Subject: Pan-tilt camera for pet owners

Hello,

We mould and assemble small household electronics, and we want to add an indoor pan-tilt camera for people who leave a dog or cat at home. The owner should be able to follow the animal from a phone over Wi-Fi, talk to it, hear it, and see it in the dark. We plan 100,000 a year.

The view must pan through 350° and tilt from 8° below level to 50° above, at 30°/s and 20°/s. The camera stands on a shelf or hangs from a ceiling on our existing bracket. That has two headed studs 53 mm apart, 3.4 mm at the neck, whose heads pass a 7 mm hole. Please stay within 135 mm high and 90 mm across. The bracket sticks to the ceiling with a pad, so the camera may weigh 220 g at most.

Children will handle it. It should survive a 50 N push down on the head, and 1.5 N·m about either axis against the end of travel.

Power comes from our 5 V, 1.5 A adapter through USB-C; allow for plug grips up to 12.35 × 6.5 mm. Owners must be able to change the microSD card without tools. It lives indoors, in rooms up to 35 °C, and needs no weather sealing.

Parts and assembly together should cost us no more than 12 dollars, without adapter and bracket. We have no two-colour press and no welding equipment, and the line is people with electric screwdrivers, so it must go together by hand.

Regards,
Product management

---

**What the use asks of the two axes**

The moving mass is small. The abuse loads set the structure: 1.5 N·m is about sixty times what a small geared stepper delivers. The motors must therefore slip when the head is forced, and solid stops must take the load at the ends of travel. Hanging from a ceiling means that the head needs holding from both sides.

**A ball instead of a fork**

A head between two arms is the usual layout. The tilt motor is 19 mm deep, so an arm round it is 19 + 2 × 1.8 = 22.6 mm thick. A matched pair leaves 44.8 mm of the permitted 90, while the 43.4 mm main board and its walls need 47. One thick arm would fit, but both arms would stand out where a paw can hook them.

I put the yoke and tilt motor inside a 72 mm ball whose centre lies on both axes. It turns within its own outline, 0.7 mm from a bowl in the base. The main board sets the diameter: its corners lie on a 31 mm radius and clear the shell by about 0.7 mm.

The rim of the bowl is 60.5 mm above the table. At 8° down, the lower edge of the 40 mm window comes to 62.6 mm, so the rim never covers it.

**Electronics in the head, ten wires through the joints**

A main board in the base would have more room, but the image sensor's fast data lines would then cross two moving joints. With sensor, processor and radio in the head, only supply, speaker and pan-coil wires cross both joints, ten in a 2.6 mm harness; the tilt motor's five-wire lead crosses just the tilt joint.

A slip ring would allow endless turning, which nobody asked for. It would also need the centre of the joint, where the motor shaft is, and it costs more than a cable. Instead the harness forms a U of 8 mm radius between a drum at 12 mm and an outer run at 28 mm. In a full pan the U rolls 350 × 12 / (12 + 28) = 105°. The floor under it is 4.8 mm below the retainer, less than two harness diameters, so the harness cannot cross itself.

**Two identical steppers, no encoders**

Each axis is driven directly by a 24 mm geared 5 V stepper with a slip clutch, rated 24.5 mN·m at pull-in. At power-up each axis runs to a stop and counts steps from there. The price aim decides this: no encoders, no second gear stage, one motor to buy.

- Tilt: by estimate the head weighs 63 g, centred about 7 mm from the axis. 0.063 × 9.81 × 7.3 = 4.5 mN·m, under a fifth of the rating.
- Pan: about 110 g rests on the bush at a mean radius of 14.7 mm. With friction of 0.2 that is 1.08 × 0.2 × 14.7 = 3.2 mN·m, plus harness drag.

**The pan joint**

The yoke is PC-ABS. Its 25.75 mm journal runs in a flanged acetal bush of 26 mm bore, and the flange carries the weight. The shaft's flats slide in a socket 3.05 mm across. A pressed socket could lift the turntable off its bush. The price is backlash: ±0.7° as drawn, and perhaps ±2° with moulding tolerances.

An acetal retainer under the journal leaves 0.3 mm of end play and holds the head when the camera hangs. Its lug is 4.5° wide and meets a 5.5° rib of the base shell; together they use the 10° that the travel leaves. At 18.35 mm radius, 1.5 N·m gives 82 N. Over 4.3 × 1.1 mm of contact that is 17 MPa. Bending at the lug's root is 82 N × 1.05 mm / 2.5 mm³ = 34 MPa, and acetal yields at about 65; the thicker ABS rib sees 20 of about 40.

**The tilt joint**

The motor sits in a cradle on the yoke. An acetal hub grips its shaft with crush ribs; on the other side a hollow pivot runs in an acetal bush. Both have 8.4 mm square bodies that the two ball shells trap as they close.

A nose and a heel on the turntable meet the two ends of the opening under the ball. Their lever is about 31 mm, so 1.5 N·m becomes 48 N and bypasses the motor's gears. The tilt axis carries the same force back, about a third of it through the motor's shaft.

Under a 50 N push each side takes 25 N. Forcing the head against the pan stop is worse: 1.5 N·m / 44 mm = 34 N a side. The yoke's arm is an 8 mm tube with a 4.8 mm bore: 34 N × 15 mm / 44 mm³ = 12 MPa, where PC-ABS yields at about 55. If the yoke sags by about 0.8 mm, the ball rests in its bowl.

**Seeing, hearing and reaching the card**

Infrared light must leave the window but not reach the lens from inside. A black ABS tube surrounds the lens and presses on a foam ring. A silicone boot leads sound from a 1 mm pinhole to the microphone. The 28 mm speaker faces down through the floor.

Without a two-colour press, the tinted polycarbonate window is its own part and clips into the white shell.

Card slot and reset hole lie in a black cover that closes the opening under the ball. At level they hide below the rim; at 50° up the slot stands at about 75 mm, some 15 mm above it.

**Tools for 100,000 a year**

This volume pays for steel injection moulds. Visible shells are white ABS; bushes, retainer and tilt hub are acetal. Base shell and cup part at their widest line, and the ball's halves at its equator, so that most tools open straight. Slides are kept for the USB port, the yoke's journal, the cover's openings and the window's clips. Foam rings are die-cut, the boot is pressed silicone, and the three circuit boards are etched FR4.

Bought parts are the motors, M12 lens and holder with infrared-cut filter, speaker, microphone, memory card, connectors, processor, heat sink, antenna, ties, feet and screws.

**Putting it together by hand**

Parts are screwed, clipped, pushed on, tied or stuck; nothing is welded. Both boards go into the front shell from behind. The yoke with its motor follows, the rear shell closes on it with three screws, and the window clips on. The ball is lowered into the base and the retainer screwed on. Then come harness, frame and pan motor. The shaft centres that motor before its screws are tightened. The cup is plugged in lying beside the base, then closed with four screws. Cable ties on frame, yoke and head keep movement away from the harness's plugs.

For service, three screws free the front shell with both boards; it lifts off with the head tilted fully up, where it clears the rim. The cup's four screws lie under the feet, which must be peeled off first.

**Check against the brief**

- Following the animal, night picture, speech and Wi-Fi: microphone, speaker and antenna are in the model; infrared lamps, image sensor and Wi-Fi module have yet to be placed on its bare boards. Quality and range are to be tested.
- Size: met, 122.6 mm high of 135 and 79.6 mm across of 90.
- Mass: met by estimate, 175 g of 220; to be weighed.
- Travel: 350° and −8° to +50° as drawn, set by the stops with nothing to spare. An error of 0.1 mm on the pan teeth costs 0.3°, so all stops must be trimmed slightly.
- Speed: not shown; the motor's torque at 30 and 20°/s must be read from its curve, then tested with the harness fitted.
- 1.5 N·m, pan: the stop teeth hold. Inside the camera the weak link is the retainer's small key, which shares the load with three 2 mm screws. Alone it would bear 1.5 N·m / 12 mm = 125 N on 1.4 × 1.2 mm, 74 MPa, and its PC-ABS notch would yield. It needs to be larger or doubled, then tested. The tilt motor's output bearing, with 34 N across it, is to be tested too.
- 1.5 N·m, tilt: to be tested, including the retainer's screws.
- 50 N: the arm holds; the motor's output bearing carries half and is to be tested.
- Ceiling: missed. The retainer holds the head. The studs fit 3.6 mm tracks; the lock's hold is to be tested. Its two nubs yield at 2 × 2.6 N × 26.5 mm = 0.14 N·m, so 1.5 N·m against the pan stop can twist the camera off, and it falls. A latch that holds 1.5 N·m until the owner releases it must replace them before release, perhaps at the cost of another part. Still to be worked out are a catch behind each stud that takes 1.5 N·m / 53 mm = 28 N, and a release that fingers can reach while the camera hangs. Both depend on the bracket's outline and on its studs' neck length and head height, which the brief doesn't give. The bracket's pad then takes the whole twist, and is to be tested with it. The model still has the two nubs and lacks this latch.
- Adapter: met, about 0.9 A of 1.5 with all at work and 1.3 A for milliseconds. The port's recess is 13 × 7 mm.
- Card without tools: met, at upward tilt.
- 35 °C room: to be tested. By estimate the main board runs 38 K above the room at night, so 73 °C.
- Hand assembly, no welding or two-colour parts: met.
- Cost: not costed; parts and assembly must be priced against the 12 dollars. Twin steppers, no encoders and a plain harness serve it.

One weakness remains. The camera is light and its feet are close together: 1.72 N × 21.9 / 86.6 = 0.4 N sideways at the ball's centre tips it. Ballast would use up the mass allowance, so the instructions call for the bracket wherever pets or children can reach the camera, on a shelf too: loose, it could fall on a child. That narrows the shelf use you asked for, so it stays open: you must tell us whether a bracket there will do, or the base may be wider than 90 mm, as even a stance of the full 90 gives only 0.9 N. The pad's hold there against a child's or cat's push is to be tested.

design.py (build123d, millimetres) builds the pieces and their assembly, and ends with product, the parts list, where each made piece names the folder of its shop programs. Its other words: bodies: what moves as one, the first standing still; joins: how the copies of a body hold; joints: a tree, each at 0 in the pose drawn; flexible: thin and springy; stops: copies that meet at the end of a range; cables: drawn only; order: each copy with the way it comes from, and how far; show: about six seconds of the product at work; in_place: wound, tied or threaded where it sits; yearly: how many are made in a year; spec: the ratings, loads, sizes and flows of such a product; drives: what moves each axis; tools: tool points with their payload. Part 1 of 2:

FILE: design.py
"""Pan-tilt pet camera: a ball head on a pear-shaped base, aimed by two geared steppers."""
import math

from build123d import *


# ---- Outside ----
HEIGHT = 122.6
BASE_R = 39.8
BALL_R = 36
BALL_Z = HEIGHT - BALL_R  # where the two axes cross
NECK_GAP = 0.7
SEAM_Z = 16.5  # the cup meets the shell at the widest line
NECK_R, NECK_Z = 26.7, 60.5
FLANK = [(BASE_R, SEAM_Z), (38.2, 32), (35.2, 43.5), (31.1, 53.2), (NECK_R, NECK_Z)]
FLANK_LEAN = (1.5, 35)  # from upright, at the seam and at the neck
SOLE_Z = 1.2
CUP_SIDE_R, CUP_HEEL_R = 22, 6  # the two arcs of the cup's outline
FLUTES, FLUTE_W, FLUTE_DEPTH, FLUTE_TOP = 60, 1.3, 0.6, 11
VENT_AT, VENT_L, VENT_W = 32.6, 2.8, 1.3  # flutes away from the port are open at their lower ends
SLOT_Z = 10  # at the back they are open up to here
WINDOW_R = 20
SURROUND_R = 7.5
THROAT_R = 17  # the opening under the ball
PINHOLE_R, PINHOLE_ANGLE, PINHOLE_D = 13, 153, 1

# ---- Axes ----
PAN_TRAVEL = 350
TILT_LOW, TILT_HIGH = -8, 50  # from level
TILT_MID = (TILT_LOW + TILT_HIGH) / 2
TILT = 23

# ---- Mouldings and screws ----
WALL, PLATE, RIB = 1.8, 1.6, 1.1
DRAFT = 0.75  # ribs and seats; round posts take one degree
SLOPE, POST_SLOPE = math.tan(math.radians(DRAFT)), math.tan(math.radians(1))
LIP_H, LIP_T, FIT, LIP_PLAY = 2, 1, 0.1, 0.15
LEAD_IN, ROOT_R = 0.3, 0.4
RUN = 0.25  # play on the diameter of a running fit
CRUSH, CRUSH_R = 0.1, 0.5  # crush ribs: how far each stands into its mate, and its radius
SCREW_D, SCREW_L, LONG_SCREW_L, PILOT_D, CLEAR_D = 2, 6, 10, 1.6, 2.2
LUG_SCREW_D, LUG_SCREW_L, LUG_PILOT_D, LUG_BOSS_D = 2.9, 8, 2.3, 6
BOSS_D, PILLAR_D, COUNTERBORE_D, SPIGOT_H = 4.4, 7, 4.4, 1.2
BOARD_T = 1.2

# ---- 24 mm geared stepper ----
CAN_D, CAN_H, CAN_OFFSET = 24, 19, 6.5
LUG_PITCH, LUG_W, LUG_T, LUG_HOLE = 31, 7, 0.8, 4.2
TERMINAL_W, TERMINAL_OUT, TERMINAL_H = 14.2, 17, 16.3
COLLAR_D, COLLAR_H = 8, 1.5
SHAFT_D, SHAFT_L, SHAFT_FLATS, FLATS_L = 5, 10, 3, 6
SHAFT_FIT = 0.1  # the socket's walls guide the shaft; in the tilt hub, crush ribs grip the flats
FLATS_PLAY = 0.05  # across the flats of the yoke's socket, which slides on its shaft
OUTPUT_GEAR_D, OUTPUT_GEAR_T = 9, 2
CAN_SEAT_R = CAN_D / 2 + 0.15
LUGS = [(side * LUG_PITCH / 2, -CAN_OFFSET) for side in (1, -1)]  # from the shaft
LEAD_DEPTH = 8  # where the wires leave, behind the motor's face

# ---- Harness and its ties ----
HARNESS_D, WIRE_D, BEND_R, SLIT_W = 2.6, 0.7, 8, 2.2
TIE_W, TIE_T, TIE_HEAD, TIE_SQUEEZE = 2.5, 1, (3.6, 5, 4.7), 0.3  # cable tie 2.5 x 100
TIE_SLOT = (TIE_T + 1, TIE_W + 1)  # one on each side of a bar as wide as the harness
TONGUE_W, TONGUE_END = 5, 1.5

# ---- Pan joint ----
WELL_R, DECK_Z, SLEEVE_Z, SLEEVE_R = 19, 46.3, 42.7, 15.5
JOURNAL_D, BUSH_T = 26, 1.1
BUSH_R = JOURNAL_D / 2 + BUSH_T
KEY_W, KEY_H, KEY_L = 2, 0.7, 0.9
TABLE_R, TABLE_Z, TABLE_T = 16, DECK_Z + PLATE, 2
RETAINER_Z = SLEEVE_Z - 0.3  # its upper face
RETAINER_R, RETAINER_SCREW_R, RETAINER_SCREW_ANGLES = 20.8, 7.5, (-90, 10, 110)
STOP_R, STOP_GAP, STOP_FLANK = 20.5, 0.5, 10
STOP_ROOM = DECK_Z - WALL - RETAINER_Z
RIB_ANGLE = 5.5  # the shell's stop and the retainer's share what the travel leaves of a turn
LUG_ANGLE = 360 - PAN_TRAVEL - RIB_ANGLE
PAN_HUB_D, HUB_LIFT = 8, 0.8  # the hub stands clear of the shaft's shoulder
PAN_MOTOR_Z = 31
COLLAR_PLAY = 0.4  # the frame only leads the collar in: the shaft centres the motor before its screws are drawn
TRAY_TOP = 36  # a floor over the motor, too near the retainer for the harness to cross itself
TRAY_Z = TRAY_TOP - PLATE
# The harness runs along the fence, turns back in a U and winds onto the retainer's drum; the U rolls 105 degrees in a full pan
LOOP_IN, LOOP_Z, LOOP_ANGLE = 12, TRAY_TOP + HARNESS_D / 2, 66
LOOP_OUT = LOOP_IN + 2 * BEND_R
RISER = (-BEND_R, 2 * BEND_R - LOOP_IN)  # the harness's way through the turntable, two quarter bends from the drum
DRUM_END, DRUM_GAP = 140, 0.4
FENCE_R, FENCE_Z, FENCE_ANGLES, GUIDE_ANGLES = LOOP_OUT + 2, 42, (12, 138), (154, 355)
TRAY_R, TRAY_TIE_ANGLE = FENCE_R + 1, 5
FRAME_SCREW_R, FRAME_SEAT_Z, FRAME_SCREW_ANGLES = 25, 51, (150, 240, 330)  # uneven, so that the frame fits one way only
CUP_SCREW_R, CUP_SEAT_Z = 25, 25.5

# ---- Tilt joint, from the ball's centre ----
TILT_MOTOR_X = 15
WEB_X = TILT_MOTOR_X - CAN_H - 2  # the web's outer face, and the yoke's parting
STEM_X, STEM_Y, STEM_TOP, CHANNEL_TOP = 13, 4, -18.8, -27.6
STEM_AHEAD = 1.3  # the stem leans, to lie along the throat cover at the lowest tilt
STEM_TIE, STEM_TIE_HEADING = (10.5, -20), 30
APRON_R, APRON_X, APRON_ANGLES = 28.7, 15, (12, 80)  # backward from straight down
SHOULDER_X = TILT_MOTOR_X + SHAFT_L - FLATS_L
PIVOT_D, ARM_D = 6, 8
TRUNNION_X, TRUNNION_D, TRUNNION_L = SHOULDER_X + 2 * FIT, 8.4, 6
SADDLE_X = TRUNNION_X + WALL + FIT
CHEEK_Y, FLANGE_W, HUB_RIB_Y = (TRUNNION_D + FIT) / 2, 11, 2.6
SADDLE_T, SADDLE_DRAFT = 1, 0.5  # at the tip; their roots are 0.6 of the ball's wall
CRADLE_R, CRADLE_GAP, PAD_T = 13, 84, 1.2
STOP_T, NOSE_ROOT, NOSE_TIP, HEEL_TIP = 2.2, (0.5, -33.8), (-12.5, -31.8), (5.8, -28)  # the nose passes under throat cover and card
SLOT_TOP = -13  # the throat runs back to here

# ---- Head: x to the right, y up, z along the lens from the ball's centre ----
INNER_R, SWELL = BALL_R - WALL, 0.7  # each shell's wall thickens by so much toward its pole, where the saddles and bosses stand
HEAD_LIP_R = BALL_R - LIP_T - LIP_PLAY
HEAD_LIP_IN = HEAD_LIP_R - LIP_T - FIT
HEAD_SCREWS, HEAD_SEAT_Z = [(25, -13.5), (-25, -13.5), (0, 28.4)], 7
HEAD_VENTS, HEAD_VENT_PITCH, HEAD_VENT_L, HEAD_VENT_Y = 11, 3.2, 18, 12  # at the back of the ball
LEDGE_Z, LEDGE_R, CATCH_Z, CATCH_PLAY = 28, 18.3, 23, 0.15
CLIP_R, CLIP_T, CLIP_W, KEY_CLIP_W, BARB, BARB_H = 18, 0.95, 5, 4, 0.8, 1.5
SURROUND_SEAT_Z, SURROUND_END_Z, SURROUND_OUT_R = 33.2, 22.6, 8.6
BAFFLE_D, BAFFLE_BORE, BAFFLE_T = 20, 13.5, 2.5
MAIN_Z = 11
MAIN_FACE = MAIN_Z + BOARD_T
MAIN_R, MAIN_X, MAIN_TOP, MAIN_BOTTOM, WAIST_X, WAIST_Y = 31, 21.7, 24.5, -28, 18.3, 8.5
MAIN_HOLES = [(18.7, 15), (-18.7, 15), (17, -18), (-17, -18)]
RING_FACE = 21
RING_Z = RING_FACE - BOARD_T
RING_D, RING_BORE, EAR_D = 39, 15, 5.6
RING_HOLE_R, RING_HOLE_ANGLES = 21.7, (75, 270)  # not opposite, so that the board fits one way only
RING_LEAD = (-6.5, 15.3)
HOLDER_W, HOLDER_H, HOLDER_TUBE_H, HOLDER_BORE_Z, COIL_X = 17, 6.8, 13.8, 4.4, 13
HOLDER_HOLES = [(0, 10), (0, -10)]  # M12 lens holder, screws 20 apart
FILTER, FILTER_Z = (9, 7, 0.5), 3.5
LENS_THREAD, LENS_D, LENS_Z, LENS_L, BEZEL_D, GLASS_D = 12, 14, 17.6, 16, 11, 7
MIC_D, MIC_H, BOOT_D, BOOT_BORE, BOOT_SEAT_Z, BOOT_SQUEEZE = 4, 1.7, 5.8, 3.7, 30.4, 1.3
ANTENNA_Z, ANTENNA_W, ANTENNA_ANGLES, ANTENNA_T = -12, 6, (15, 55), 0.2  # in the rear shell, 16 from the boards and 8 or more from the motor
COAX_AT = (14.5, 9.5)
PROCESSOR_AT, PROCESSOR_SIZE = (0, -20), (10, 10, 0.9)
SINK, SINK_PAD, SINK_BASE, SINK_FINS, SINK_FIN_T = (20, 14, 4), 0.3, 1, 7, 0.8
CARD_AT, CARD_SOCKET = (-4.5, -20.6), (13.1, 14, 1.4)  # for a microSD card, 11 x 15
CARD_OUT, CARD_PUSH = 2.7, 1  # pushed in so far again, the card springs out 3.5
CARD_SLOT, CARD_Z, FUNNEL = (11.5, 1.3), MAIN_Z - 0.9, 0.8
RESET_AT, RESET_Z, RESET_HOLE = (8.5, -25.6), MAIN_Z - 0.7, 1.5
COVER_T, COVER_Z, COVER_TOP = 1.2, 7, -10
FASCIA_Y, FASCIA_Z, FASCIA_R = MAIN_BOTTOM - 0.3 - COVER_T, 5.9, THROAT_R - 0.4
WING_X, WING_Y, WING_Z = 15.6, (-28, -21.5), -4
COVER_HOLES, TONGUE_X, HEAD_TIE_Z = MAIN_HOLES[1:], -13, -2

# ---- Bottom cup ----
FLOOR_Z = SOLE_Z + WALL
SEAM_PLAY = 0.3
CUP_LIP_R = BASE_R - LIP_T - SEAM_PLAY
FOOT_D, FOOT_H = 10, 2
SPEAKER_D = 28  # outside diameter
SPEAKER_H = 5  # depth over all
SPEAKER_RIM = 2  # width of the gasket on the rim
SPEAKER_RIM_H = 0.6  # gasket thickness
SPEAKER_TRAY = 2.6  # basket depth, rim to floor
SPEAKER_FLOOR = 22  # diameter of the basket's floor
SPEAKER_CUP = 13.5  # magnet cup diameter
SPEAKER_VENT = 2.2  # vents in the floor
SPEAKER_FLANGE = SPEAKER_RIM_H + 0.5
GASKET_Z, GASKET_T, GASKET_W = FLOOR_Z + 1, 1.5, 3
SPEAKER_Z = GASKET_Z + 1
CLAMP_Z, CLAMP_HOLES = 7.4, [(18.5, 0), (-18.5, 0)]
GRILLE_D, GRILLE_PITCH = 2.3, 3.4
TWIST_R, TWIST_ANGLE, TWIST_W, TWIST_ENTRY = 26.5, 36, 3.6, 7  # for the wall bracket's two studs, 3.4 at the neck
DETENT_W, DETENT_ANGLE, DETENT_GAP = 1.8, 26, 1.2  # a spring finger beside each slot
NUB_R, NUB_H, NUB_ANGLE = 1, 0.45, 3.4  # its nub, which a stud passes with 2.6 N
USB_W, USB_H, USB_L = 8.94, 3.2, 6.8  # USB Type-C receptacle, mouth 8.34 x 2.56
PORT_Z, PORT_Y, PORT_WALL = 10.5, 36.1, 1.1
GRIP_W, GRIP_H, GRIP_R = 13, 7, 1  # for the largest USB Type-C overmould, 12.35 x 6.5
USB_AT = (0, PORT_Y - FIT - USB_L / 2)
SUPPLY_FACE = PORT_Z - USB_H / 2
SUPPLY_Z = SUPPLY_FACE - BOARD_T
SUPPLY_X, SUPPLY_FRONT, SUPPLY_BACK, SUPPLY_R = 13.5, 17, PORT_Y - PORT_WALL - FIT, 35.5
SUPPLY_HOLES = [(9.5, 30.2), (-9.5, 30.2)]

# ---- Sockets of 1.25 pitch: ways, place on the board, turn ----
PITCH, SOCKET_W, SOCKET_H, SOCKET_FLOOR, PLUG_OUT, PLUG_GRIP = 1.25, 3.2, 4.2, 1, 1.2, 0.04
BASE_HARNESS = (10, (-4.8, 19.8), 0)
PAN_SOCKET = (5, (7.5, 24.6), 0)
SPEAKER_SOCKET = (2, (7, 19.8), 0)
HEAD_HARNESS = (10, (-11, 8.1), 90)
TILT_SOCKET = (5, (7.5, 21.4), 0)
RING_SOCKET = (6, (-8, 21.4), 0)
FILTER_SOCKET = (2, (10.5, 17.5), 180)

UP = (Align.CENTER, Align.CENTER, Align.MIN)
DOWN = (Align.CENTER, Align.CENTER, Align.MAX)


def polar(r, angle):
    return r * math.cos(math.radians(angle)), r * math.sin(math.radians(angle))


def leg(hypotenuse, other):
    return math.sqrt(hypotenuse**2 - other**2)


def tilted(angle):
    return Rot(90 - angle, 0, 0)


def lift(points, z):
    return [(x, y, z) for x, y in points]


FRAME_SCREWS = [polar(FRAME_SCREW_R, a) for a in FRAME_SCREW_ANGLES]
RETAINER_SCREWS = [polar(RETAINER_SCREW_R, a) for a in RETAINER_SCREW_ANGLES]
RING_HOLES = [polar(RING_HOLE_R, a) for a in RING_HOLE_ANGLES]
CUP_SCREWS = [polar(CUP_SCREW_R, a) for a in range(45, 360, 90)]
PINHOLE = polar(PINHOLE_R, PINHOLE_ANGLE)
HEEL_ANGLE = math.degrees(math.asin((SEAM_Z - SOLE_Z - CUP_HEEL_R) / (CUP_SIDE_R - CUP_HEEL_R)))

# Where the harness is tied, in the frame's, the yoke's and the head's axes: z along the harness, x into the bar that it lies on
ON_TRAY = Plane((*polar(LOOP_OUT, TRAY_TIE_ANGLE), TRAY_TOP), x_dir=(0, 0, -1), z_dir=(*polar(1, TRAY_TIE_ANGLE + 90), 0)).location
ON_STEM = Plane((WEB_X, *STEM_TIE), x_dir=(1, 0, 0), z_dir=(0, *polar(1, STEM_TIE_HEADING))).location
ON_COVER = Plane((TONGUE_X, HEAD_HARNESS[1][1], HEAD_TIE_Z), x_dir=(-1, 0, 0), z_dir=(0, 0, 1)).location


# ---- Features that the mouldings share ----
def section(*points):
    """Half a section of a round body, as (radius, z)."""
    with BuildSketch(Plane.XZ) as half:
        with BuildLine():
            Polyline(*points, close=True)
        make_face()
    return half.sketch


def post(d, length, slope=POST_SLOPE):
    """A drafted post, d across at its tip on z = 0, with its root at z = length."""
    with BuildPart() as body:
        revolve(section((0, 0), (d / 2, 0), (d / 2 + abs(length) * slope, length), (0, length)), Axis.Z)
    return body.part


def pilot(depth, d=PILOT_D):
    """The hole for a thread-forming screw, with its lead-in on z = 0."""
    mouth = math.copysign(LEAD_IN, depth)
    with BuildPart() as hole:
        revolve(section((0, 0), (d / 2 + LEAD_IN, 0), (d / 2, mouth), (d / 2 - abs(depth) * SLOPE, depth), (0, depth)), Axis.Z)
    return hole.part


def pillar_bore(depth):
    """Inside a screw pillar: the socket for the mating boss above z = 0, the floor, and the well for the screw's head."""
    socket, well = BOSS_D / 2 + FIT, COUNTERBORE_D / 2
    with BuildPart() as bore:
        revolve(section((0, SPIGOT_H), (socket + LEAD_IN, SPIGOT_H), (socket, SPIGOT_H - LEAD_IN), (socket, 0), (CLEAR_D / 2, 0), (CLEAR_D / 2, -PLATE),
                        (well, -PLATE), (well + (depth - PLATE) * POST_SLOPE, -depth), (0, -depth)), Axis.Z)
    return bore.part


def rib(x0, x1, y0, y1, tip, root):
    """A drafted rib, of these sizes at its tip."""
    grow = 2 * abs(root - tip) * SLOPE
    with BuildPart() as body:
        with BuildSketch(Plane.XY.offset(root)):
            with Locations(((x0 + x1) / 2, (y0 + y1) / 2)):
                Rectangle(abs(x1 - x0) + grow, abs(y1 - y0) + grow)
        extrude(amount=tip - root, taper=DRAFT)
    return body.part


def roots(part, z):
    """The inside corners on that level."""
    return [edge for edge in part.edges() if all(abs((edge @ t).Z - z) < 0.01 for t in (0, 0.3, 1)) and edge.is_interior]


def tooth(inner, middle, angle, sense):
    """A pan stop, rooted on z = 0 and pointing up or down: low and long, and that many degrees wide at half its overlap."""
    a, b = middle - angle / 2, middle + angle / 2
    with BuildPart() as stop:
        with BuildSketch():
            Polygon(polar(inner, a), polar(STOP_R, a), polar(STOP_R, b), polar(inner, b), align=None)
            offset(amount=STOP_ROOM / 2 * math.tan(math.radians(STOP_FLANK)), kind=Kind.INTERSECTION)
        extrude(amount=sense * (STOP_ROOM - STOP_GAP), taper=STOP_FLANK)
    return stop.part


def keyhole(depth):
    """A way for the harness, and a narrower slit toward -x through which it is pressed in with its plugs on."""
    with BuildPart() as hole:
        add(post(HARNESS_D + FIT, depth))
        add(rib(-8, 0, -SLIT_W / 2, SLIT_W / 2, 0, depth))
    return hole.part


def tie_slots():
    """The two slots through which a tie goes round the harness and the bar between them."""
    with BuildPart() as slots:
        with Locations(*[(PLATE / 2, side * (HARNESS_D + TIE_SLOT[0]) / 2, 0) for side in (1, -1)]):
            Box(PLATE + 1, *TIE_SLOT)
    return slots.part


def arc_band(centre, r, angles, width):
    """A strip with round ends along an arc."""
    with BuildSketch() as band:
        with BuildLine(mode=Mode.PRIVATE) as middle:
            CenterArc(centre, r, angles[0], angles[1] - angles[0])
        SlotArc(middle.wire(), width)
    return band.sketch


def shaft_socket(depth, ribs):
    """The hole for the stepper's 5 mm shaft, 3 across flats, plain or with two crush ribs on each flat, and its lead-in on z = 0."""
    flats = SHAFT_FLATS + (SHAFT_FIT if ribs else FLATS_PLAY)
    with BuildPart() as socket:
        with BuildSketch():
            Circle((SHAFT_D + SHAFT_FIT) / 2)
            Rectangle(2 * SHAFT_D, flats, mode=Mode.INTERSECT)
            if ribs:
                with GridLocations(SHAFT_D / 2, SHAFT_FLATS + 2 * (CRUSH_R - CRUSH), 2, 2):
                    Circle(CRUSH_R, mode=Mode.SUBTRACT)
        extrude(amount=depth)
        with BuildSketch():
            Circle((SHAFT_D + SHAFT_FIT) / 2 + LEAD_IN)
            Rectangle(2 * SHAFT_D, flats + 2 * LEAD_IN, mode=Mode.INTERSECT)
        extrude(amount=2 * LEAD_IN, taper=35)
    return socket.part


# ---- Base ----
def base_skin(inset=0):
    """The body inside the shell's flank and under its bowl, so far in from the outside."""
    flank = [(r - inset / math.cos(math.radians(lean)), z) for (r, z), lean in zip(FLANK, (FLANK_LEAN[0], 11, 19, 27, FLANK_LEAN[1]))]
    with BuildPart() as skin:
        with BuildSketch(Plane.XZ):
            with BuildLine():
                Spline(*flank, tangents=[polar(1, 90 + lean) for lean in FLANK_LEAN])
                Polyline(flank[-1], (0, NECK_Z), (0, SEAM_Z), flank[0])
            make_face()
            with Locations((0, BALL_Z)):
                Circle(BALL_R + NECK_GAP + inset, mode=Mode.SUBTRACT)
            with Locations((0, DECK_Z - inset)):  # the turntable's well
                Polygon((0, 0), (WELL_R + inset, 0), (WELL_R + inset + 0.4, 15), (0, 15), align=None, mode=Mode.SUBTRACT)
        revolve(axis=Axis.Z)
    return skin.part


def make_base_shell():
    with BuildPart() as fittings:
        with Locations(*lift(FRAME_SCREWS, FRAME_SEAT_Z)):
            add(post(BOSS_D, NECK_Z - FRAME_SEAT_Z))
        add(base_skin(WALL / 2), mode=Mode.INTERSECT)
    with BuildPart() as key:  # it enters a notch in the cup's lip
        add(rib(-LIP_T / 2, LIP_T / 2, CUP_LIP_R - LIP_T - 0.5, BASE_R, SEAM_Z + 0.2, FLANK[1][1]))
        add(base_skin(WALL / 3), mode=Mode.INTERSECT)
    with BuildPart() as shell:
        add(base_skin())
        fillet(shell.edges().group_by(Axis.Z)[-1], 0.4)
        add(base_skin(WALL), mode=Mode.SUBTRACT)
        fillet(roots(shell.part, DECK_Z), ROOT_R)
        add(fittings.part)
        revolve(section((0, SLEEVE_Z), (SLEEVE_R, SLEEVE_Z), (SLEEVE_R + FIT, DECK_Z - 1), (0, DECK_Z - 1)), Axis.Z)  # sleeve for the bush
        with Locations((0, 0, DECK_Z - WALL)):
            add(tooth(SLEEVE_R - 0.3, 90, RIB_ANGLE, -1))
        revolve(section((0, SLEEVE_Z), (BUSH_R + FIT, SLEEVE_Z), (BUSH_R + 1.5 * FIT, DECK_Z - LEAD_IN), (BUSH_R + 1.5 * FIT + LEAD_IN, DECK_Z), (0, DECK_Z)), Axis.Z, mode=Mode.SUBTRACT)
        with Locations((0, -BUSH_R, DECK_Z)):
            Box(KEY_W + RUN, 2 * KEY_H + RUN, KEY_L + FIT, align=DOWN, mode=Mode.SUBTRACT)
        revolve(section((0, SEAM_Z), (BASE_R - LIP_T, SEAM_Z), (BASE_R - LIP_T - FIT / 2, SEAM_Z + LIP_H + 0.2), (0, SEAM_Z + LIP_H + 0.2)), Axis.Z, mode=Mode.SUBTRACT)
        add(key.part)
        with Locations(*lift(FRAME_SCREWS, FRAME_SEAT_Z)):
            add(pilot(SCREW_L - 1), mode=Mode.SUBTRACT)
    return shell.part


def cup_point(inset, angle):
    """A point of the cup's side arc, that many degrees below the seam."""
    r, z = polar(CUP_SIDE_R - inset, -angle)
    return BASE_R - CUP_SIDE_R + r, SEAM_Z + z


def cup_skin(inset=0):
    """The body inside the cup, so far in from the outside."""
    sole = (cup_point(CUP_HEEL_R, HEEL_ANGLE)[0], SOLE_Z + inset)
    with BuildPart() as skin:
        with BuildSketch(Plane.XZ):
            with BuildLine():
                RadiusArc(cup_point(inset, 0), cup_point(inset, HEEL_ANGLE), CUP_SIDE_R - inset)
                RadiusArc(cup_point(inset, HEEL_ANGLE), sole, CUP_HEEL_R - inset)
                Polyline(sole, (0, sole[1]), (0, SEAM_Z), cup_point(inset, 0))
            make_face()
        revolve(axis=Axis.Z)
    return skin.part


def flute(vent):
    """A groove down the cup's side, and its vent."""
    start = math.degrees(math.asin((SEAM_Z - FLUTE_TOP) / CUP_SIDE_R))
    r, z = cup_point(0, start)
    outward = Vector(r - BASE_R + CUP_SIDE_R, 0, z - SEAM_Z)
    with BuildPart() as groove:
        with BuildSketch(Plane((r, 0, z), x_dir=(0, 1, 0), z_dir=outward.cross(Vector(0, 1, 0)))):
            Trapezoid(FLUTE_W + 0.3, 2 * FLUTE_DEPTH, 76)
        revolve(axis=Axis((BASE_R - CUP_SIDE_R, 0, SEAM_Z), (0, 1, 0)), revolution_arc=33)
        if vent == "hole":
            with Locations((VENT_AT, 0, 0)):
                Box(VENT_L, VENT_W, 2 * FLOOR_Z, align=UP)
        if vent == "slot":
            add(rib(VENT_AT - VENT_L / 2, BASE_R, -VENT_W / 2, VENT_W / 2, SLOT_Z, 0))
    return groove.part


def port():
    """The recess for a USB-C plug's grip and the hole for the receptacle."""
    with BuildPart() as opening:
        with BuildSketch(Plane.XZ.offset(-PORT_Y)):
            with Locations((0, PORT_Z)):
                RectangleRounded(GRIP_W, GRIP_H, GRIP_R)
        extrude(amount=-6, taper=-1)
        with BuildSketch(Plane.XZ.offset(-PORT_Y)):
            with Locations((0, PORT_Z)):
                SlotOverall(USB_W + 0.4, USB_H + 0.4)
        extrude(amount=PORT_WALL + FIT)
    return opening.part


def twist_slot():
    """A slot for one of the bracket's studs: its entry, its track, and the cuts that free a finger whose nub locks the stud at the end."""
    end, edge = -TWIST_ANGLE / 2, TWIST_R - TWIST_W / 2
    relief = edge - DETENT_W - DETENT_GAP / 2
    with BuildSketch() as slot:
        add(arc_band((0, 0), TWIST_R, (end, -end), TWIST_W))
        with Locations(polar(TWIST_R, -end)):
            Circle(TWIST_ENTRY / 2)
        add(arc_band((0, 0), relief, (end - 1, end + DETENT_ANGLE), DETENT_GAP))
        with Locations(Rot(0, 0, end - 1) * Pos(relief, 0)):
            Rectangle(TWIST_R - relief, DETENT_GAP, align=(Align.MIN, Align.CENTER))
        with Locations(polar(edge + NUB_H - NUB_R, end + NUB_ANGLE)):
            Circle(NUB_R, mode=Mode.SUBTRACT)
    return slot.sketch


def make_bottom_cup():
    seat_r, lip_in = SPEAKER_D / 2 + 0.2, CUP_LIP_R - LIP_T
    with BuildPart() as fittings:
        add(rib(-GRIP_W / 2 - RIB, GRIP_W / 2 + RIB, PORT_Y - PORT_WALL + FIT, BASE_R, PORT_Z + GRIP_H / 2 + RIB, SOLE_Z))
        with Locations(*lift(SUPPLY_HOLES, SUPPLY_Z)):
            add(post(BOSS_D, SOLE_Z - SUPPLY_Z))
        with Locations(*lift(CLAMP_HOLES, CLAMP_Z)):
            add(post(BOSS_D, SOLE_Z - CLAMP_Z))
        add(cup_skin(WALL / 2), mode=Mode.INTERSECT)
    with BuildPart() as cup:
        add(cup_skin())
        add(cup_skin(WALL), mode=Mode.SUBTRACT)
        revolve(section((lip_in - 1.5 * FIT, SEAM_Z - 6), (CUP_LIP_R, SEAM_Z - 6), (CUP_LIP_R, SEAM_Z), (CUP_LIP_R - FIT / 2, SEAM_Z + LIP_H), (lip_in, SEAM_Z + LIP_H)), Axis.Z)  # the lip runs down into the wall
        with BuildSketch(Plane.XZ.offset(-BASE_R)):  # notch for the shell's key
            with Locations((0, SEAM_Z)):
                Trapezoid(LIP_T + 1.2, LIP_H, 78, rotation=180, align=(Align.CENTER, Align.MAX))
        extrude(amount=2 * WALL, mode=Mode.SUBTRACT)
        add(fittings.part)
        revolve(section((SPEAKER_D / 2 - SPEAKER_RIM - 0.2, FLOOR_Z), (seat_r + RIB + FIT, FLOOR_Z), (seat_r + RIB, GASKET_Z + 2), (seat_r + FIT, GASKET_Z + 2), (seat_r, GASKET_Z),
                        (SPEAKER_D / 2 - SPEAKER_RIM - FIT, GASKET_Z)), Axis.Z)  # speaker seat
        with Locations(*lift(CUP_SCREWS, CUP_SEAT_Z + SPIGOT_H)):
            add(post(PILLAR_D, FLOOR_Z - CUP_SEAT_Z - SPIGOT_H))
        fillet([edge for edge in roots(cup.part, FLOOR_Z) if edge.is_closed], ROOT_R)
        with Locations(*lift(CUP_SCREWS, CUP_SEAT_Z)):
            add(pillar_bore(CUP_SEAT_Z), mode=Mode.SUBTRACT)
        with Locations(*lift(CUP_SCREWS, FOOT_H)):
            Cylinder(FOOT_D / 2 + 0.2, FOOT_H, align=DOWN, mode=Mode.SUBTRACT)
        with Locations(*lift(SUPPLY_HOLES, SUPPLY_Z), *lift(CLAMP_HOLES, CLAMP_Z)):
            add(pilot(0.9 - SCREW_L), mode=Mode.SUBTRACT)
        add(port(), mode=Mode.SUBTRACT)
        with BuildSketch():  # speaker grille and the bracket's twist-lock slots
            for ring in range(4):
                with PolarLocations(ring * GRILLE_PITCH, max(6 * ring, 1)):
                    Circle(GRILLE_D / 2)
            with PolarLocations(0, 2):
                add(twist_slot())
        extrude(amount=FLOOR_Z, mode=Mode.SUBTRACT)
        angles = [(k + 0.5) * 360 / FLUTES for k in range(FLUTES)]
        for vent, nearest, farthest in (("hole", 66, 360), ("slot", 24, 66), (None, 12, 24)):  # none at the port, and shut under the supply board
            with Locations(*[Rot(0, 0, a) for a in angles if nearest < abs(a - 90) < farthest]):
                add(flute(vent), mode=Mode.SUBTRACT)
    return cup.part


def make_motor_frame():
    collar, ring_end, lug_top = (COLLAR_D + COLLAR_PLAY) / 2, PAN_MOTOR_Z + LEAD_IN, PAN_MOTOR_Z + LUG_SCREW_L
    tongue_end = TIE_SLOT[1] / 2 + TONGUE_END
    with BuildPart() as frame:
        revolve(section((0, TRAY_Z), (TRAY_R, TRAY_Z), (TRAY_R, TRAY_TOP), (0, TRAY_TOP)), Axis.Z)
        for r, angles, top in ((FENCE_R, FENCE_ANGLES, FENCE_Z), (LOOP_IN + HARNESS_D / 2 + 0.9, GUIDE_ANGLES, RETAINER_Z - PLATE - 1)):  # the fence, and a guide round the drum
            extrude(Pos(0, 0, TRAY_TOP) * arc_band((0, 0), r, angles, RIB + 0.2), top - TRAY_TOP, dir=(0, 0, 1), taper=DRAFT)
        with Locations(*lift(FRAME_SCREWS, FRAME_SEAT_Z + SPIGOT_H)):
            add(post(PILLAR_D, TRAY_Z - FRAME_SEAT_Z - SPIGOT_H))
        with Locations(*lift(CUP_SCREWS, CUP_SEAT_Z)):
            add(post(BOSS_D, TRAY_Z - CUP_SEAT_Z))
            add(pilot(TRAY_Z - CUP_SEAT_Z), mode=Mode.SUBTRACT)
        with Locations(*lift(LUGS, lug_top)):  # the motor is screwed on from below
            add(post(LUG_BOSS_D, TRAY_TOP - lug_top))
        with Locations(*lift(LUGS, PAN_MOTOR_Z)):
            add(post(LUG_BOSS_D, TRAY_Z - PAN_MOTOR_Z))
            add(pilot(LUG_SCREW_L, LUG_PILOT_D), mode=Mode.SUBTRACT)
        with Locations((0, 0, ring_end)):  # ring for the motor's collar
            add(post(2 * (collar + PLATE), TRAY_Z - ring_end))
        revolve(section((0, ring_end), (collar + LEAD_IN, ring_end), (collar, ring_end + LEAD_IN), (collar + FIT, TRAY_TOP), (0, TRAY_TOP)), Axis.Z, mode=Mode.SUBTRACT)
        with Locations(*lift(FRAME_SCREWS, FRAME_SEAT_Z)):
            add(pillar_bore(FRAME_SEAT_Z - TRAY_Z), mode=Mode.SUBTRACT)
        with BuildSketch(Plane.XY.offset(TRAY_Z).rotated((0, 0, TRAY_TIE_ANGLE))):  # the harness is laid in from the rim, tied to a tongue, and led down past its end
            with Locations((LOOP_OUT - HARNESS_D / 2 - TIE_SLOT[0] - 1, TIE_SLOT[1] / 2)):
                RectangleRounded(10, TIE_SLOT[1] / 2 + tongue_end + BEND_R + 0.5, 0.5, align=(Align.MIN, Align.MAX))
            with Locations((LOOP_OUT, -tongue_end)):
                Rectangle(HARNESS_D, 2 * tongue_end, align=(Align.CENTER, Align.MIN), mode=Mode.SUBTRACT)
                RectangleRounded(TONGUE_W, TONGUE_END, 0.4, align=(Align.CENTER, Align.MIN), mode=Mode.SUBTRACT)
        extrude(amount=PLATE, mode=Mode.SUBTRACT)
        fillet(roots(frame.part, TRAY_Z), ROOT_R)
    return frame.part


def make_pan_bush():
    bore = JOURNAL_D / 2
    with BuildPart() as bush:
        revolve(section((bore, SLEEVE_Z), (BUSH_R - FIT, SLEEVE_Z), (BUSH_R, DECK_Z), (TABLE_R + 0.3, DECK_Z), (TABLE_R + 0.3, TABLE_Z), (bore + 0.05 + LEAD_IN, TABLE_Z),
                        (bore + 0.05, TABLE_Z - LEAD_IN)), Axis.Z)
        with Locations((0, -BUSH_R, DECK_Z)):
            Box(KEY_W, 2 * KEY_H, KEY_L, align=DOWN)
        fillet(roots(bush.part, DECK_Z), ROOT_R / 2)
    return bush.part


def make_pan_retainer():
    drum = LOOP_IN - (HARNESS_D + RIB) / 2
    with BuildPart() as retainer:
        with BuildSketch():
            Circle(RETAINER_R)
            Circle(PAN_HUB_D / 2 + RUN, mode=Mode.SUBTRACT)
            with Locations(*RETAINER_SCREWS):
                Circle(CLEAR_D / 2, mode=Mode.SUBTRACT)
            with Locations((RISER[0], RISER[1] - 1.5)):
                SlotCenterToCenter(3, HARNESS_D + 0.6, rotation=90, mode=Mode.SUBTRACT)
            with Locations(RISER):  # the harness is laid in from the rim
                Rectangle(RETAINER_R, SLIT_W, align=(Align.MAX, Align.CENTER), mode=Mode.SUBTRACT)
        extrude(amount=-PLATE)
        with BuildSketch(Plane.XY.offset(-PLATE)):  # the drum, whose end curls in to lead the harness to its riser
            with BuildLine(mode=Mode.PRIVATE) as middle:
                CenterArc((0, BEND_R - LOOP_IN), drum + BEND_R - LOOP_IN, 180, 90)
                CenterArc((0, 0), drum, -90, DRUM_END + 90)
            SlotArc(middle.wire(), RIB)
        extrude(amount=TRAY_TOP + DRUM_GAP - RETAINER_Z + PLATE, taper=DRAFT)
        add(tooth(SLEEVE_R + STOP_GAP + 0.2, -90, LUG_ANGLE, 1))
        with Locations((0, RIB - JOURNAL_D / 2, 0)):  # key
            Box(KEY_W, PLATE, SPIGOT_H, align=UP)
    return retainer.part


def make_speaker_clamp():
    bore, drop = SPEAKER_D / 2 - SPEAKER_RIM + 0.2, SPEAKER_Z + SPEAKER_FLANGE - CLAMP_Z
    with BuildPart() as clamp:
        with BuildSketch():
            Circle(SPEAKER_D / 2 + 1)
            SlotCenterToCenter(2 * CLAMP_HOLES[0][0], EAR_D)
            with Locations(*CLAMP_HOLES):
                Circle(CLEAR_D / 2, mode=Mode.SUBTRACT)
        extrude(amount=PLATE)
        Cylinder(bore + PLATE, -drop, align=DOWN)
        fillet(roots(clamp.part, 0), ROOT_R)
        revolve(section((0, drop), (bore + FIT, drop), (bore, PLATE), (0, PLATE)), Axis.Z, mode=Mode.SUBTRACT)
    return clamp.part


def washer(outer, inner, thickness):
    with BuildPart() as ring:
        with BuildSketch():
            Circle(outer / 2)
            Circle(inner / 2, mode=Mode.SUBTRACT)
        extrude(amount=thickness)
    return ring.part


def make_speaker_seal():
    return washer(SPEAKER_D, SPEAKER_D - 2 * GASKET_W, GASKET_T)


# ---- Yoke, about the ball's centre ----
def cradle_point(across, back):
    """(y, z) of a point that lies across and back from the tilt motor's shaft."""
    return tuple(a + b for a, b in zip(polar(across, 90 - TILT_MID), polar(back, -TILT_MID)))


TILT_LUGS = [cradle_point(x, -y) for x, y in LUGS]
TABLE_TOP = TABLE_Z + TABLE_T - BALL_Z
LUG_CORE_L, ARM_CORE_L = 10, 11.5


def under_table():
    """All that lies under the turntable's top, which falls away from the web for draft."""
    reach = 60
    with BuildPart() as under:
        with BuildSketch(Plane.XZ):
            with Locations((WEB_X, TABLE_TOP)):
                Polygon((0, 0), (-reach, -reach * SLOPE), (-reach, -reach), (reach, -reach), (reach, -reach * SLOPE), align=None)
        extrude(amount=reach, both=True)
    return under.part


def turntable():
    journal, end, under = (JOURNAL_D - RUN) / 2, RETAINER_Z - BALL_Z, TABLE_Z - BALL_Z
    hub_end = PAN_MOTOR_Z + SHAFT_L - FLATS_L + HUB_LIFT - BALL_Z
    with BuildPart() as table:
        revolve(section((0, TABLE_TOP + 1), (TABLE_R, TABLE_TOP + 1), (TABLE_R, under), (journal + 0.06, under), (journal, end + LEAD_IN), (journal - LEAD_IN, end),
                        (journal - PLATE, end), (journal - PLATE - FIT, under), (0, under)), Axis.Z)
        add(under_table(), mode=Mode.INTERSECT)
        with Locations((0, 0, hub_end)):
            add(post(PAN_HUB_D, under - hub_end))
            add(shaft_socket(FLATS_L + 0.5, ribs=False), mode=Mode.SUBTRACT)  # free along the shaft, so that the turntable settles on its bush
            Cone(SHAFT_FLATS / 2 - FIT / 2, SHAFT_FLATS / 2 - 3 * FIT, under - hub_end, align=UP, mode=Mode.SUBTRACT)
        with Locations(*lift(RETAINER_SCREWS, end)):
            add(post(BOSS_D, under - end))
            add(pilot(under - end), mode=Mode.SUBTRACT)
        with Locations((0, RIB - JOURNAL_D / 2, end)):  # for the retainer's key
            Box(KEY_W + RUN, 4, SPIGOT_H + 2 * FIT, align=UP, mode=Mode.SUBTRACT)
        with Locations((*RISER, TABLE_TOP)):
            add(keyhole(end - TABLE_TOP), mode=Mode.SUBTRACT)
    return table.part


def tilt_stop(outline, throat):
    """A plate on the turntable, trimmed to the end of the ball's throat that meets it."""
    with BuildPart() as stop:
        with BuildSketch(Plane.YZ.offset(WEB_X)):
            Polygon(*outline, align=None)
        extrude(amount=STOP_T, dir=(-1, 0, 0), taper=DRAFT)
        add(throat, mode=Mode.INTERSECT)
    return stop.part


def make_yoke():
    web, can, foot = Plane.YZ.offset(WEB_X), cradle_point(0, CAN_OFFSET), TABLE_TOP - 2
    stem = Plane(web.location * Rot(0, 0, -TILT_LOW) * Pos(-STEM_AHEAD, 0, 0))
    seat, pocket = TILT_MOTOR_X - LUG_T - WEB_X, STEM_Y - WALL + FIT
    ends = [polar(APRON_R, a - 90) for a in APRON_ANGLES]
    with BuildLine(mode=Mode.PRIVATE) as apron_line:
        RadiusArc(*ends, -APRON_R)
    with BuildPart() as yoke:
        with BuildSketch(web):
            with BuildLine():
                add(apron_line.line)
                Polyline(ends[1], TILT_LUGS[0], TILT_LUGS[1], ends[0])
            make_face()
            with Locations(can):
                Circle(CRADLE_R)
        extrude(amount=PLATE)
        with BuildSketch(stem):
            Rectangle(2 * STEM_Y - 2 * FIT, -STEM_TOP + 1, align=(Align.CENTER, Align.MAX))
        extrude(amount=PLATE)
        for reach in (APRON_X - WEB_X, -APRON_X - WEB_X):  # the apron closes the throat behind the stem
            with BuildSketch(web):
                SlotArc(apron_line.wire(), WALL)
            extrude(amount=reach, taper=DRAFT)
        for top, side in ((STEM_TOP, 1), (CHANNEL_TOP, -1)):  # stem: a box on the motor's side, a channel for the harness on the other
            with BuildSketch(stem):
                with Locations((0, foot)):
                    Rectangle(2 * STEM_Y, top - foot, align=(Align.CENTER, Align.MIN))
                if side < 0:  # its front wall runs on as a rib, and bends in under the arm
                    Polygon((-STEM_Y, foot), (-pocket, foot), (-pocket, -CRADLE_R), (0, -ARM_D / 2 + 1), (pocket - STEM_Y, -ARM_D / 2 + 1), (-STEM_Y, -CRADLE_R), align=None)
            extrude(amount=side * STEM_X - WEB_X, taper=DRAFT)
        with BuildSketch(stem.offset(PLATE)):
            with Locations((0, foot - 1)):
                Rectangle(2 * pocket, STEM_TOP - WALL - foot + 1, align=(Align.CENTER, Align.MIN))
        extrude(amount=STEM_X - WEB_X + 1, taper=-DRAFT, mode=Mode.SUBTRACT)
        with BuildSketch(stem):
            with Locations((0, foot - 1)):
                Rectangle(2 * pocket, CHANNEL_TOP - foot + 2, align=(Align.CENTER, Align.MIN))
        extrude(amount=-STEM_X, taper=-DRAFT, mode=Mode.SUBTRACT)
        with BuildLine(mode=Mode.PRIVATE) as cradle:  # the cup round the can, open for its terminal cover
            CenterArc(can, CRADLE_R, CRADLE_GAP / 2 - TILT_MID, 360 - CRADLE_GAP)
        with BuildSketch(web):
            SlotArc(cradle.wire(), 2 * (CRADLE_R - CAN_SEAT_R))
        extrude(amount=seat - 4, taper=DRAFT)
        with BuildSketch(web):  # the cup's floor is thicker, for the arm
            with Locations(can):
                Circle(CRADLE_R)
        extrude(amount=-PAD_T, taper=DRAFT)
        add(tilt_stop([(NOSE_ROOT[0], foot), NOSE_ROOT, NOSE_TIP, (NOSE_TIP[0], foot)], tilted(TILT_LOW) * front_throat()))
        add(tilt_stop([(HEEL_TIP[0] + 1.5, foot), (TABLE_R + 1, foot), HEEL_TIP], tilted(TILT_HIGH) * rear_throat()))
        with Locations(ON_STEM):
            add(tie_slots(), mode=Mode.SUBTRACT)
        with Locations(*[web.location * Pos(y, z, seat) for y, z in TILT_LUGS]):
            add(post(LUG_BOSS_D, -seat))
            add(pilot(-LUG_SCREW_L - 0.5, LUG_PILOT_D), mode=Mode.SUBTRACT)
        with Locations(*[web.location * Pos(y, z, LUG_CORE_L) for y, z in TILT_LUGS]):
            add(post(LUG_BOSS_D - 2 * PLATE, -LUG_CORE_L), mode=Mode.SUBTRACT)
        with Locations(Plane.YZ.offset(-SHOULDER_X).location):  # arm and pivot
            add(post(ARM_D, SHOULDER_X + WEB_X))
        with Locations(Plane.YZ.offset(-SHOULDER_X - TRUNNION_L).location):
            add(post(PIVOT_D - RUN, TRUNNION_L, SLOPE))
        chamfer(yoke.edges().group_by(Axis.X)[0], LEAD_IN)
        with Locations(web.offset(-ARM_CORE_L).location):
            add(post(ARM_D - 2 * PLATE, ARM_CORE_L + PLATE), mode=Mode.SUBTRACT)
        with Locations(Plane.YZ.offset(-SHOULDER_X - TRUNNION_L + PLATE).location):
            add(post(PIVOT_D - RUN - 2 * PLATE, SHOULDER_X), mode=Mode.SUBTRACT)
        add(under_table(), mode=Mode.SUBTRACT)
        add(turntable())
    return yoke.part


def trunnion():
    """A square body for the shells' saddles, whose cheeks keep it from turning, and a flange that bears on their ends."""
    with BuildPart() as body:
        with BuildSketch():
            RectangleRounded(FLANGE_W, TRUNNION_D + PLATE, 1)
        extrude(amount=WALL)
        with BuildSketch(Plane.XY.offset(WALL)):
            RectangleRounded(TRUNNION_D, TRUNNION_D, 1)
        extrude(amount=TRUNNION_L - WALL, taper=SADDLE_DRAFT)
        chamfer(body.edges().group_by(Axis.Z)[-1], LEAD_IN / 2)
    return body.part


def make_tilt_hub():
    with BuildPart() as hub:
        add(trunnion())
        with BuildSketch(Plane.XY.offset(WALL)):  # crush ribs, which wedge between the cheeks as the shells close
            with GridLocations(2 * (CHEEK_Y + CRUSH - CRUSH_R), 2 * HUB_RIB_Y, 2, 2):
                Circle(CRUSH_R)
        extrude(amount=TRUNNION_L - WALL - LEAD_IN, taper=SADDLE_DRAFT)
        add(shaft_socket(TRUNNION_L, ribs=True), mode=Mode.SUBTRACT)
    return hub.part


def make_pivot_bush():
    with BuildPart() as bush:
        add(trunnion())
        revolve(section((0, 0), (PIVOT_D / 2 + 0.08 + LEAD_IN, 0), (PIVOT_D / 2 + 0.08, LEAD_IN), (PIVOT_D / 2, TRUNNION_L), (0, TRUNNION_L)), Axis.Z, mode=Mode.SUBTRACT)
    return bush.part


# ---- Head ----
def saddles(root):
    """Two seats on the tilt axis, each a thin U of two cheeks and a lower cross wall, from the parting to root."""
    grow = abs(root) * math.tan(math.radians(SADDLE_DRAFT))
    with BuildPart() as pair:
        with BuildSketch(Plane.XY.offset(root)):
            with PolarLocations(SADDLE_X - grow, 2):
                Rectangle(BALL_R / 2, 2 * (CHEEK_Y + SADDLE_T + grow), align=(Align.MIN, Align.CENTER))
            with PolarLocations(SADDLE_X + SADDLE_T + grow, 2):
                RectangleRounded(BALL_R, 2 * (CHEEK_Y - grow), ROOT_R, align=(Align.MIN, Align.CENTER), mode=Mode.SUBTRACT)
        extrude(amount=-root, taper=SADDLE_DRAFT)
        with BuildSketch(Plane.YZ):  # the cross wall is lower between the cheeks
            Trapezoid(2 * CHEEK_Y, CHEEK_Y, 90 - SADDLE_DRAFT, rotation=0 if root > 0 else 180, align=(Align.CENTER, Align.MIN))
        extrude(amount=SADDLE_X + 3, both=True, mode=Mode.SUBTRACT)
        with BuildSketch(Plane.XZ):  # beyond the trunnions the cheeks fall away to the wall
            for side in (1, -1):
                Polygon((side * (SADDLE_X + TRUNNION_L), 0), (side * 2 * BALL_R, 0), (side * 2 * BALL_R, math.copysign(BALL_R, root)), align=None)
        extrude(amount=2 * CHEEK_Y, both=True, mode=Mode.SUBTRACT)
    return pair.part


def front_throat():
    """The round front end of the opening under the ball, which is the lower tilt stop; the throat cover closes it."""
    with BuildPart() as throat:
        with BuildSketch(Plane.XZ.offset(BALL_R - 8)):
            Circle(THROAT_R)
            Rectangle(2 * THROAT_R, THROAT_R, align=(Align.CENTER, Align.MAX))
        extrude(amount=BALL_R)
    return throat.part


def rear_throat():
    """The opening's rear end, which is the upper tilt stop."""
    with BuildPart() as throat:
        with BuildSketch():
            with Locations((0, SLOT_TOP)):
                RectangleRounded(2 * THROAT_R, 1.5 * BALL_R, 3, align=(Align.CENTER, Align.MAX))
        extrude(amount=-BALL_R, taper=1)
    return throat.part


def make_front_shell():
    lip_in, seat_r, under = HEAD_LIP_IN, WINDOW_R + LIP_PLAY, LEDGE_Z - PLATE
    mouth, heel = (seat_r, leg(BALL_R, seat_r)), (lip_in - FIT, leg(INNER_R, lip_in - FIT) - SWELL)
    shoulder = (leg(INNER_R, under + SWELL), under)
    with BuildPart() as fittings:
        add(saddles(BALL_R - 4))
        with Locations(*lift(HEAD_SCREWS, HEAD_SEAT_Z), *lift(MAIN_HOLES, MAIN_FACE), *lift(RING_HOLES, RING_FACE)):
            add(post(BOSS_D, BALL_R / 2))
        Sphere(BALL_R - WALL / 2, mode=Mode.INTERSECT)
        with Locations((0, 0, LEDGE_Z - PLATE / 2)):
            Cylinder(BALL_R, BALL_R, align=UP, mode=Mode.SUBTRACT)
    with BuildPart() as shell:
        with BuildSketch(Plane.XZ):
            with BuildLine():
                Polyline(heel, (lip_in, -LIP_H), (HEAD_LIP_R - FIT / 2, -LIP_H), (HEAD_LIP_R, 0), (BALL_R, 0))  # lip
                RadiusArc((BALL_R, 0), mouth, -BALL_R)
                Polyline(mouth, (seat_r, LEDGE_Z), (LEDGE_R + FIT, LEDGE_Z), (LEDGE_R, CATCH_Z), (LEDGE_R + RIB + 0.2, CATCH_Z), (LEDGE_R + RIB + 0.3, under), shoulder)  # the window's ledge and collar
                RadiusArc(shoulder, heel, INNER_R)
            make_face()
        revolve(axis=Axis.Z)
        add(fittings.part)
        for side in (1, -1):  # the window's narrow clip goes between these
            add(rib(side * (KEY_CLIP_W / 2 + 0.15), side * (KEY_CLIP_W / 2 + 0.15 + RIB), -LEDGE_R - 0.5, -CLIP_R + CLIP_T, LEDGE_Z - 1, CATCH_Z))
        for holes, tip, depth in ((HEAD_SCREWS, HEAD_SEAT_Z, 11), (MAIN_HOLES, MAIN_FACE, 11), (RING_HOLES, RING_FACE, SCREW_L - 0.6)):
            with Locations(*lift(holes, tip)):
                add(pilot(depth), mode=Mode.SUBTRACT)
        add(front_throat(), mode=Mode.SUBTRACT)
    return shell.part


def make_rear_shell():
    with BuildPart() as fittings:
        add(saddles(4 - BALL_R))
        with Locations(*lift(HEAD_SCREWS, HEAD_SEAT_Z + SPIGOT_H)):
            add(post(PILLAR_D, -BALL_R))
        Sphere(BALL_R - WALL / 4, mode=Mode.INTERSECT)
    with BuildPart() as shell:
        with BuildSketch(Plane.XZ):
            Circle(BALL_R)
            with Locations((0, SWELL)):
                Circle(INNER_R, mode=Mode.SUBTRACT)
            Rectangle(2 * BALL_R, 2 * BALL_R, align=(Align.MIN, Align.MAX), mode=Mode.INTERSECT)
        revolve(axis=Axis.Z)
        add(fittings.part)
        lip_in, low = HEAD_LIP_IN - FIT, -LIP_H - 0.2
        revolve(section((lip_in - 0.2, 0), (BALL_R - LIP_T, 0), (BALL_R - LIP_T - FIT / 2, low), (lip_in, low)), Axis.Z, mode=Mode.SUBTRACT)  # rebate for the lip
        with Locations(*lift(HEAD_SCREWS, HEAD_SEAT_Z)):
            add(pillar_bore(BALL_R), mode=Mode.SUBTRACT)
        add(rear_throat(), mode=Mode.SUBTRACT)
        with BuildSketch(Plane.XY.offset(-BALL_R)):  # warm air leaves here, and cool air comes in by the throat
            with Locations((0, HEAD_VENT_Y)):
                with GridLocations(HEAD_VENT_PITCH, 0, HEAD_VENTS, 1):
                    SlotOverall(HEAD_VENT_L, VENT_W + 0.2, rotation=90)
        extrude(amount=BALL_R / 2 - 4, taper=SADDLE_DRAFT, mode=Mode.SUBTRACT)
    return shell.part

def make_throat_cover():
    face, top, tongue_y = Plane.XZ.offset(-FASCIA_Y), COVER_Z + COVER_T, HEAD_HARNESS[1][1]
    upper, lower = COVER_HOLES[0], COVER_HOLES[1]
    with BuildPart() as fascia:  # the dark face that shows at the neck
        with BuildSketch(face):
            Circle(FASCIA_R)
        extrude(amount=-COVER_T)
        with BuildSketch(Plane.YZ):
            Polygon((FASCIA_Y, FASCIA_Z), (FASCIA_Y + COVER_T, FASCIA_Z), (FASCIA_Y + COVER_T, top), (FASCIA_Y + COVER_T - 1.2 * FIT, THROAT_R), (FASCIA_Y, THROAT_R), align=None)
        extrude(amount=THROAT_R, both=True, mode=Mode.INTERSECT)
        with BuildSketch(face):
            with Locations((CARD_AT[0], CARD_Z)):
                RectangleRounded(*CARD_SLOT, 0.3)
            with Locations((RESET_AT[0], RESET_Z)):
                Circle(RESET_HOLE / 2)
        extrude(amount=-COVER_T, mode=Mode.SUBTRACT)
        with BuildSketch(face):
            with Locations((CARD_AT[0], CARD_Z)):
                RectangleRounded(CARD_SLOT[0] + 2 * FUNNEL, CARD_SLOT[1] + 2 * FUNNEL, 0.3 + FUNNEL)
            with Locations((RESET_AT[0], RESET_Z)):
                Circle(RESET_HOLE / 2 + FUNNEL)
        extrude(amount=-FUNNEL, taper=45, mode=Mode.SUBTRACT)
    with BuildPart() as cover:  # a plate behind the board's lower half, and an arm to the harness's socket
        with BuildSketch(Plane.XY.offset(COVER_Z)):
            wide, arm = WING_X + RIB + 0.2, upper[0] - 0.8
            Polygon((-wide + 3, FASCIA_Y + COVER_T - 0.2), (-wide, WING_Y[0] - 0.2), (-wide, lower[1]), (arm, lower[1]), (arm, upper[1]), (TONGUE_X + 0.1, upper[1]), (TONGUE_X + 0.1, COVER_TOP),
                    (wide, COVER_TOP), (wide, WING_Y[0] - 0.2), (wide - 3, FASCIA_Y + COVER_T - 0.2), align=None)
            with Locations(*COVER_HOLES):
                Circle(EAR_D / 2)
        extrude(amount=COVER_T)
        add(fascia.part)
        for side in (1, -1):  # wings close the throat beside the stem
            add(rib(side * WING_X, side * (WING_X + RIB), *WING_Y, WING_Z, COVER_Z))
        add(rib(TONGUE_X - PLATE + FIT / 2, TONGUE_X - FIT / 2, tongue_y - TONGUE_W / 2, tongue_y + TONGUE_W / 2, HEAD_TIE_Z - TIE_SLOT[1] / 2 - TONGUE_END, COVER_Z))
        with Locations(ON_COVER):
            add(tie_slots(), mode=Mode.SUBTRACT)
        with Locations(*lift(COVER_HOLES, MAIN_Z)):
            add(post(BOSS_D + 0.2, top - MAIN_Z))
            add(post(CLEAR_D, COVER_Z - MAIN_Z), mode=Mode.SUBTRACT)
    return cover.part


def clip(width):
    """A snap arm of the window, standing at +x."""
    catch, root = CATCH_Z - CATCH_PLAY, LEDGE_Z + 2
    with BuildPart() as arm:
        with BuildSketch(Plane.XZ):
            Polygon((CLIP_R, root), (CLIP_R - CLIP_T - FIT, root), (CLIP_R - CLIP_T, catch - BARB_H), (CLIP_R - FIT, catch - BARB_H), (CLIP_R + BARB, catch - 0.2), (CLIP_R + BARB, catch), (CLIP_R, catch), align=None)
        extrude(amount=width, both=True)
        add(rib(CLIP_R - 2, CLIP_R + 2, -width / 2, width / 2, catch - BARB_H, root), mode=Mode.INTERSECT)
    return arm.part


def make_window():
    inner = BALL_R - PLATE
    rim, bore, heel = (WINDOW_R, leg(BALL_R, WINDOW_R)), (SURROUND_R, leg(BALL_R, SURROUND_R)), (CLIP_R - 0.3, leg(inner, CLIP_R - 0.3))
    collar = (leg(inner, SURROUND_SEAT_Z), SURROUND_SEAT_Z)
    with BuildPart() as window:
        with BuildSketch(Plane.XZ):
            with BuildLine():
                RadiusArc(rim, bore, -BALL_R)
                Polyline(bore, (SURROUND_R, SURROUND_SEAT_Z), collar)
                RadiusArc(collar, heel, inner)
                Polyline(heel, (CLIP_R - 0.2, LEDGE_Z), (WINDOW_R, LEDGE_Z), rim)
            make_face()
        revolve(axis=Axis.Z)
        for angle, width in ((0, CLIP_W), (90, CLIP_W), (180, CLIP_W), (270, KEY_CLIP_W)):
            add(clip(width), rotation=(0, 0, angle))
        with Locations((*PINHOLE, BOOT_SEAT_Z)):  # pad for the microphone's boot
            add(post(BOOT_D - 2 * RIB, 2.4))
            Cone(PINHOLE_D / 2 + 0.2, PINHOLE_D / 2 - FIT, 5, align=UP, mode=Mode.SUBTRACT)
    return window.part


def make_lens_surround():
    face, tube, ceiling, mouth = leg(BALL_R, SURROUND_R), LENS_D / 2 + 0.2, SURROUND_SEAT_Z - 1, BEZEL_D / 2 + 0.2
    with BuildPart() as surround:  # the tube keeps infrared light from the lens
        revolve(section((tube + FIT, SURROUND_END_Z), (SURROUND_OUT_R + FIT, SURROUND_END_Z), (SURROUND_OUT_R, SURROUND_SEAT_Z), (SURROUND_R - FIT, SURROUND_SEAT_Z), (SURROUND_R - 1.5 * FIT, face - 0.2),
                        (SURROUND_R - LEAD_IN, face), (SURROUND_R - 0.8, face), (mouth, face - 1), (mouth, ceiling), (tube, ceiling)), Axis.Z)
    return surround.part


def make_light_baffle():
    return washer(BAFFLE_D, BAFFLE_BORE, BAFFLE_T)


def make_microphone_boot():
    top, bore = BOOT_SEAT_Z + BOOT_SQUEEZE - RING_FACE, BOOT_BORE / 2
    with BuildPart() as boot:
        revolve(section((bore, 0.2), (bore + 0.1, 0), (BOOT_D / 2, 0), (BOOT_D / 2, MIC_H + 1), (BOOT_D / 2 - RIB, MIC_H + 2.5), (BOOT_D / 2 - RIB - FIT, top), (0.75, top), (0.85, MIC_H), (bore, MIC_H)), Axis.Z)
    return boot.part


# ---- Boards, bare ----
def make_main_board():
    with BuildPart() as board:
        with BuildSketch():
            with Locations((0, MAIN_TOP)):
                Rectangle(2 * MAIN_X, MAIN_TOP - MAIN_BOTTOM, align=(Align.CENTER, Align.MAX))
            Circle(MAIN_R, mode=Mode.INTERSECT)
            with PolarLocations(WAIST_X, 2):  # notches for the saddles
                RectangleRounded(10, 2 * WAIST_Y, 1, align=(Align.MIN, Align.CENTER), mode=Mode.SUBTRACT)
            with Locations(*MAIN_HOLES, *HOLDER_HOLES):
                Circle(CLEAR_D / 2, mode=Mode.SUBTRACT)
        extrude(amount=BOARD_T)
    return board.part


def make_infrared_board():
    with BuildPart() as board:
        with BuildSketch() as plan:
            Circle(RING_D / 2)
            for angle in RING_HOLE_ANGLES:
                with Locations(polar(RING_HOLE_R / 2, angle)):
                    SlotCenterToCenter(RING_HOLE_R, EAR_D, rotation=angle)
            fillet([v for v in plan.vertices() if abs(math.hypot(v.X, v.Y) - RING_D / 2) < FIT and abs(v.Y) > EAR_D], 1)
            Circle(RING_BORE / 2, mode=Mode.SUBTRACT)
            with Locations(*RING_HOLES):
                Circle(CLEAR_D / 2, mode=Mode.SUBTRACT)
        extrude(amount=BOARD_T)
    return board.part


def make_supply_board():
    with BuildPart() as board:
        with BuildSketch():
            with Locations((0, SUPPLY_FRONT)):
                RectangleRounded(2 * SUPPLY_X, SUPPLY_BACK - SUPPLY_FRONT, 1, align=(Align.CENTER, Align.MIN))
            Circle(SUPPLY_R, mode=Mode.INTERSECT)
            with Locations(*SUPPLY_HOLES):
                Circle(CLEAR_D / 2, mode=Mode.SUBTRACT)
        extrude(amount=BOARD_T)
    return board.part


# ---- Bought parts ----
def make_motor_can():
    with BuildPart() as can:
        with BuildSketch():
            with Locations((0, -CAN_OFFSET)):
                SlotCenterToCenter(LUG_PITCH, LUG_W)
            with Locations(*LUGS):
                Circle(LUG_HOLE / 2, mode=Mode.SUBTRACT)
        extrude(amount=-LUG_T)
        with Locations((0, -CAN_OFFSET)):
            Cylinder(CAN_D / 2, CAN_H, align=DOWN)
        fillet(can.edges().group_by(Axis.Z)[0], 0.8)
        Cylinder(COLLAR_D / 2, COLLAR_H, align=UP)
        Cylinder(SHAFT_D / 2 + 0.03, SHAFT_L, mode=Mode.SUBTRACT)
        with Locations((0, 0, -OUTPUT_GEAR_T)):
            Cylinder(OUTPUT_GEAR_D / 2 + FIT, OUTPUT_GEAR_T + FIT, mode=Mode.SUBTRACT)
    return can.part


def make_motor_cover():
    with BuildPart() as cover:
        with BuildSketch():
            with Locations((0, -CAN_OFFSET)):
                RectangleRounded(TERMINAL_W, TERMINAL_OUT, 0.8, align=(Align.CENTER, Align.MAX))
                Circle(CAN_D / 2, mode=Mode.SUBTRACT)
        extrude(amount=-TERMINAL_H)
    return cover.part
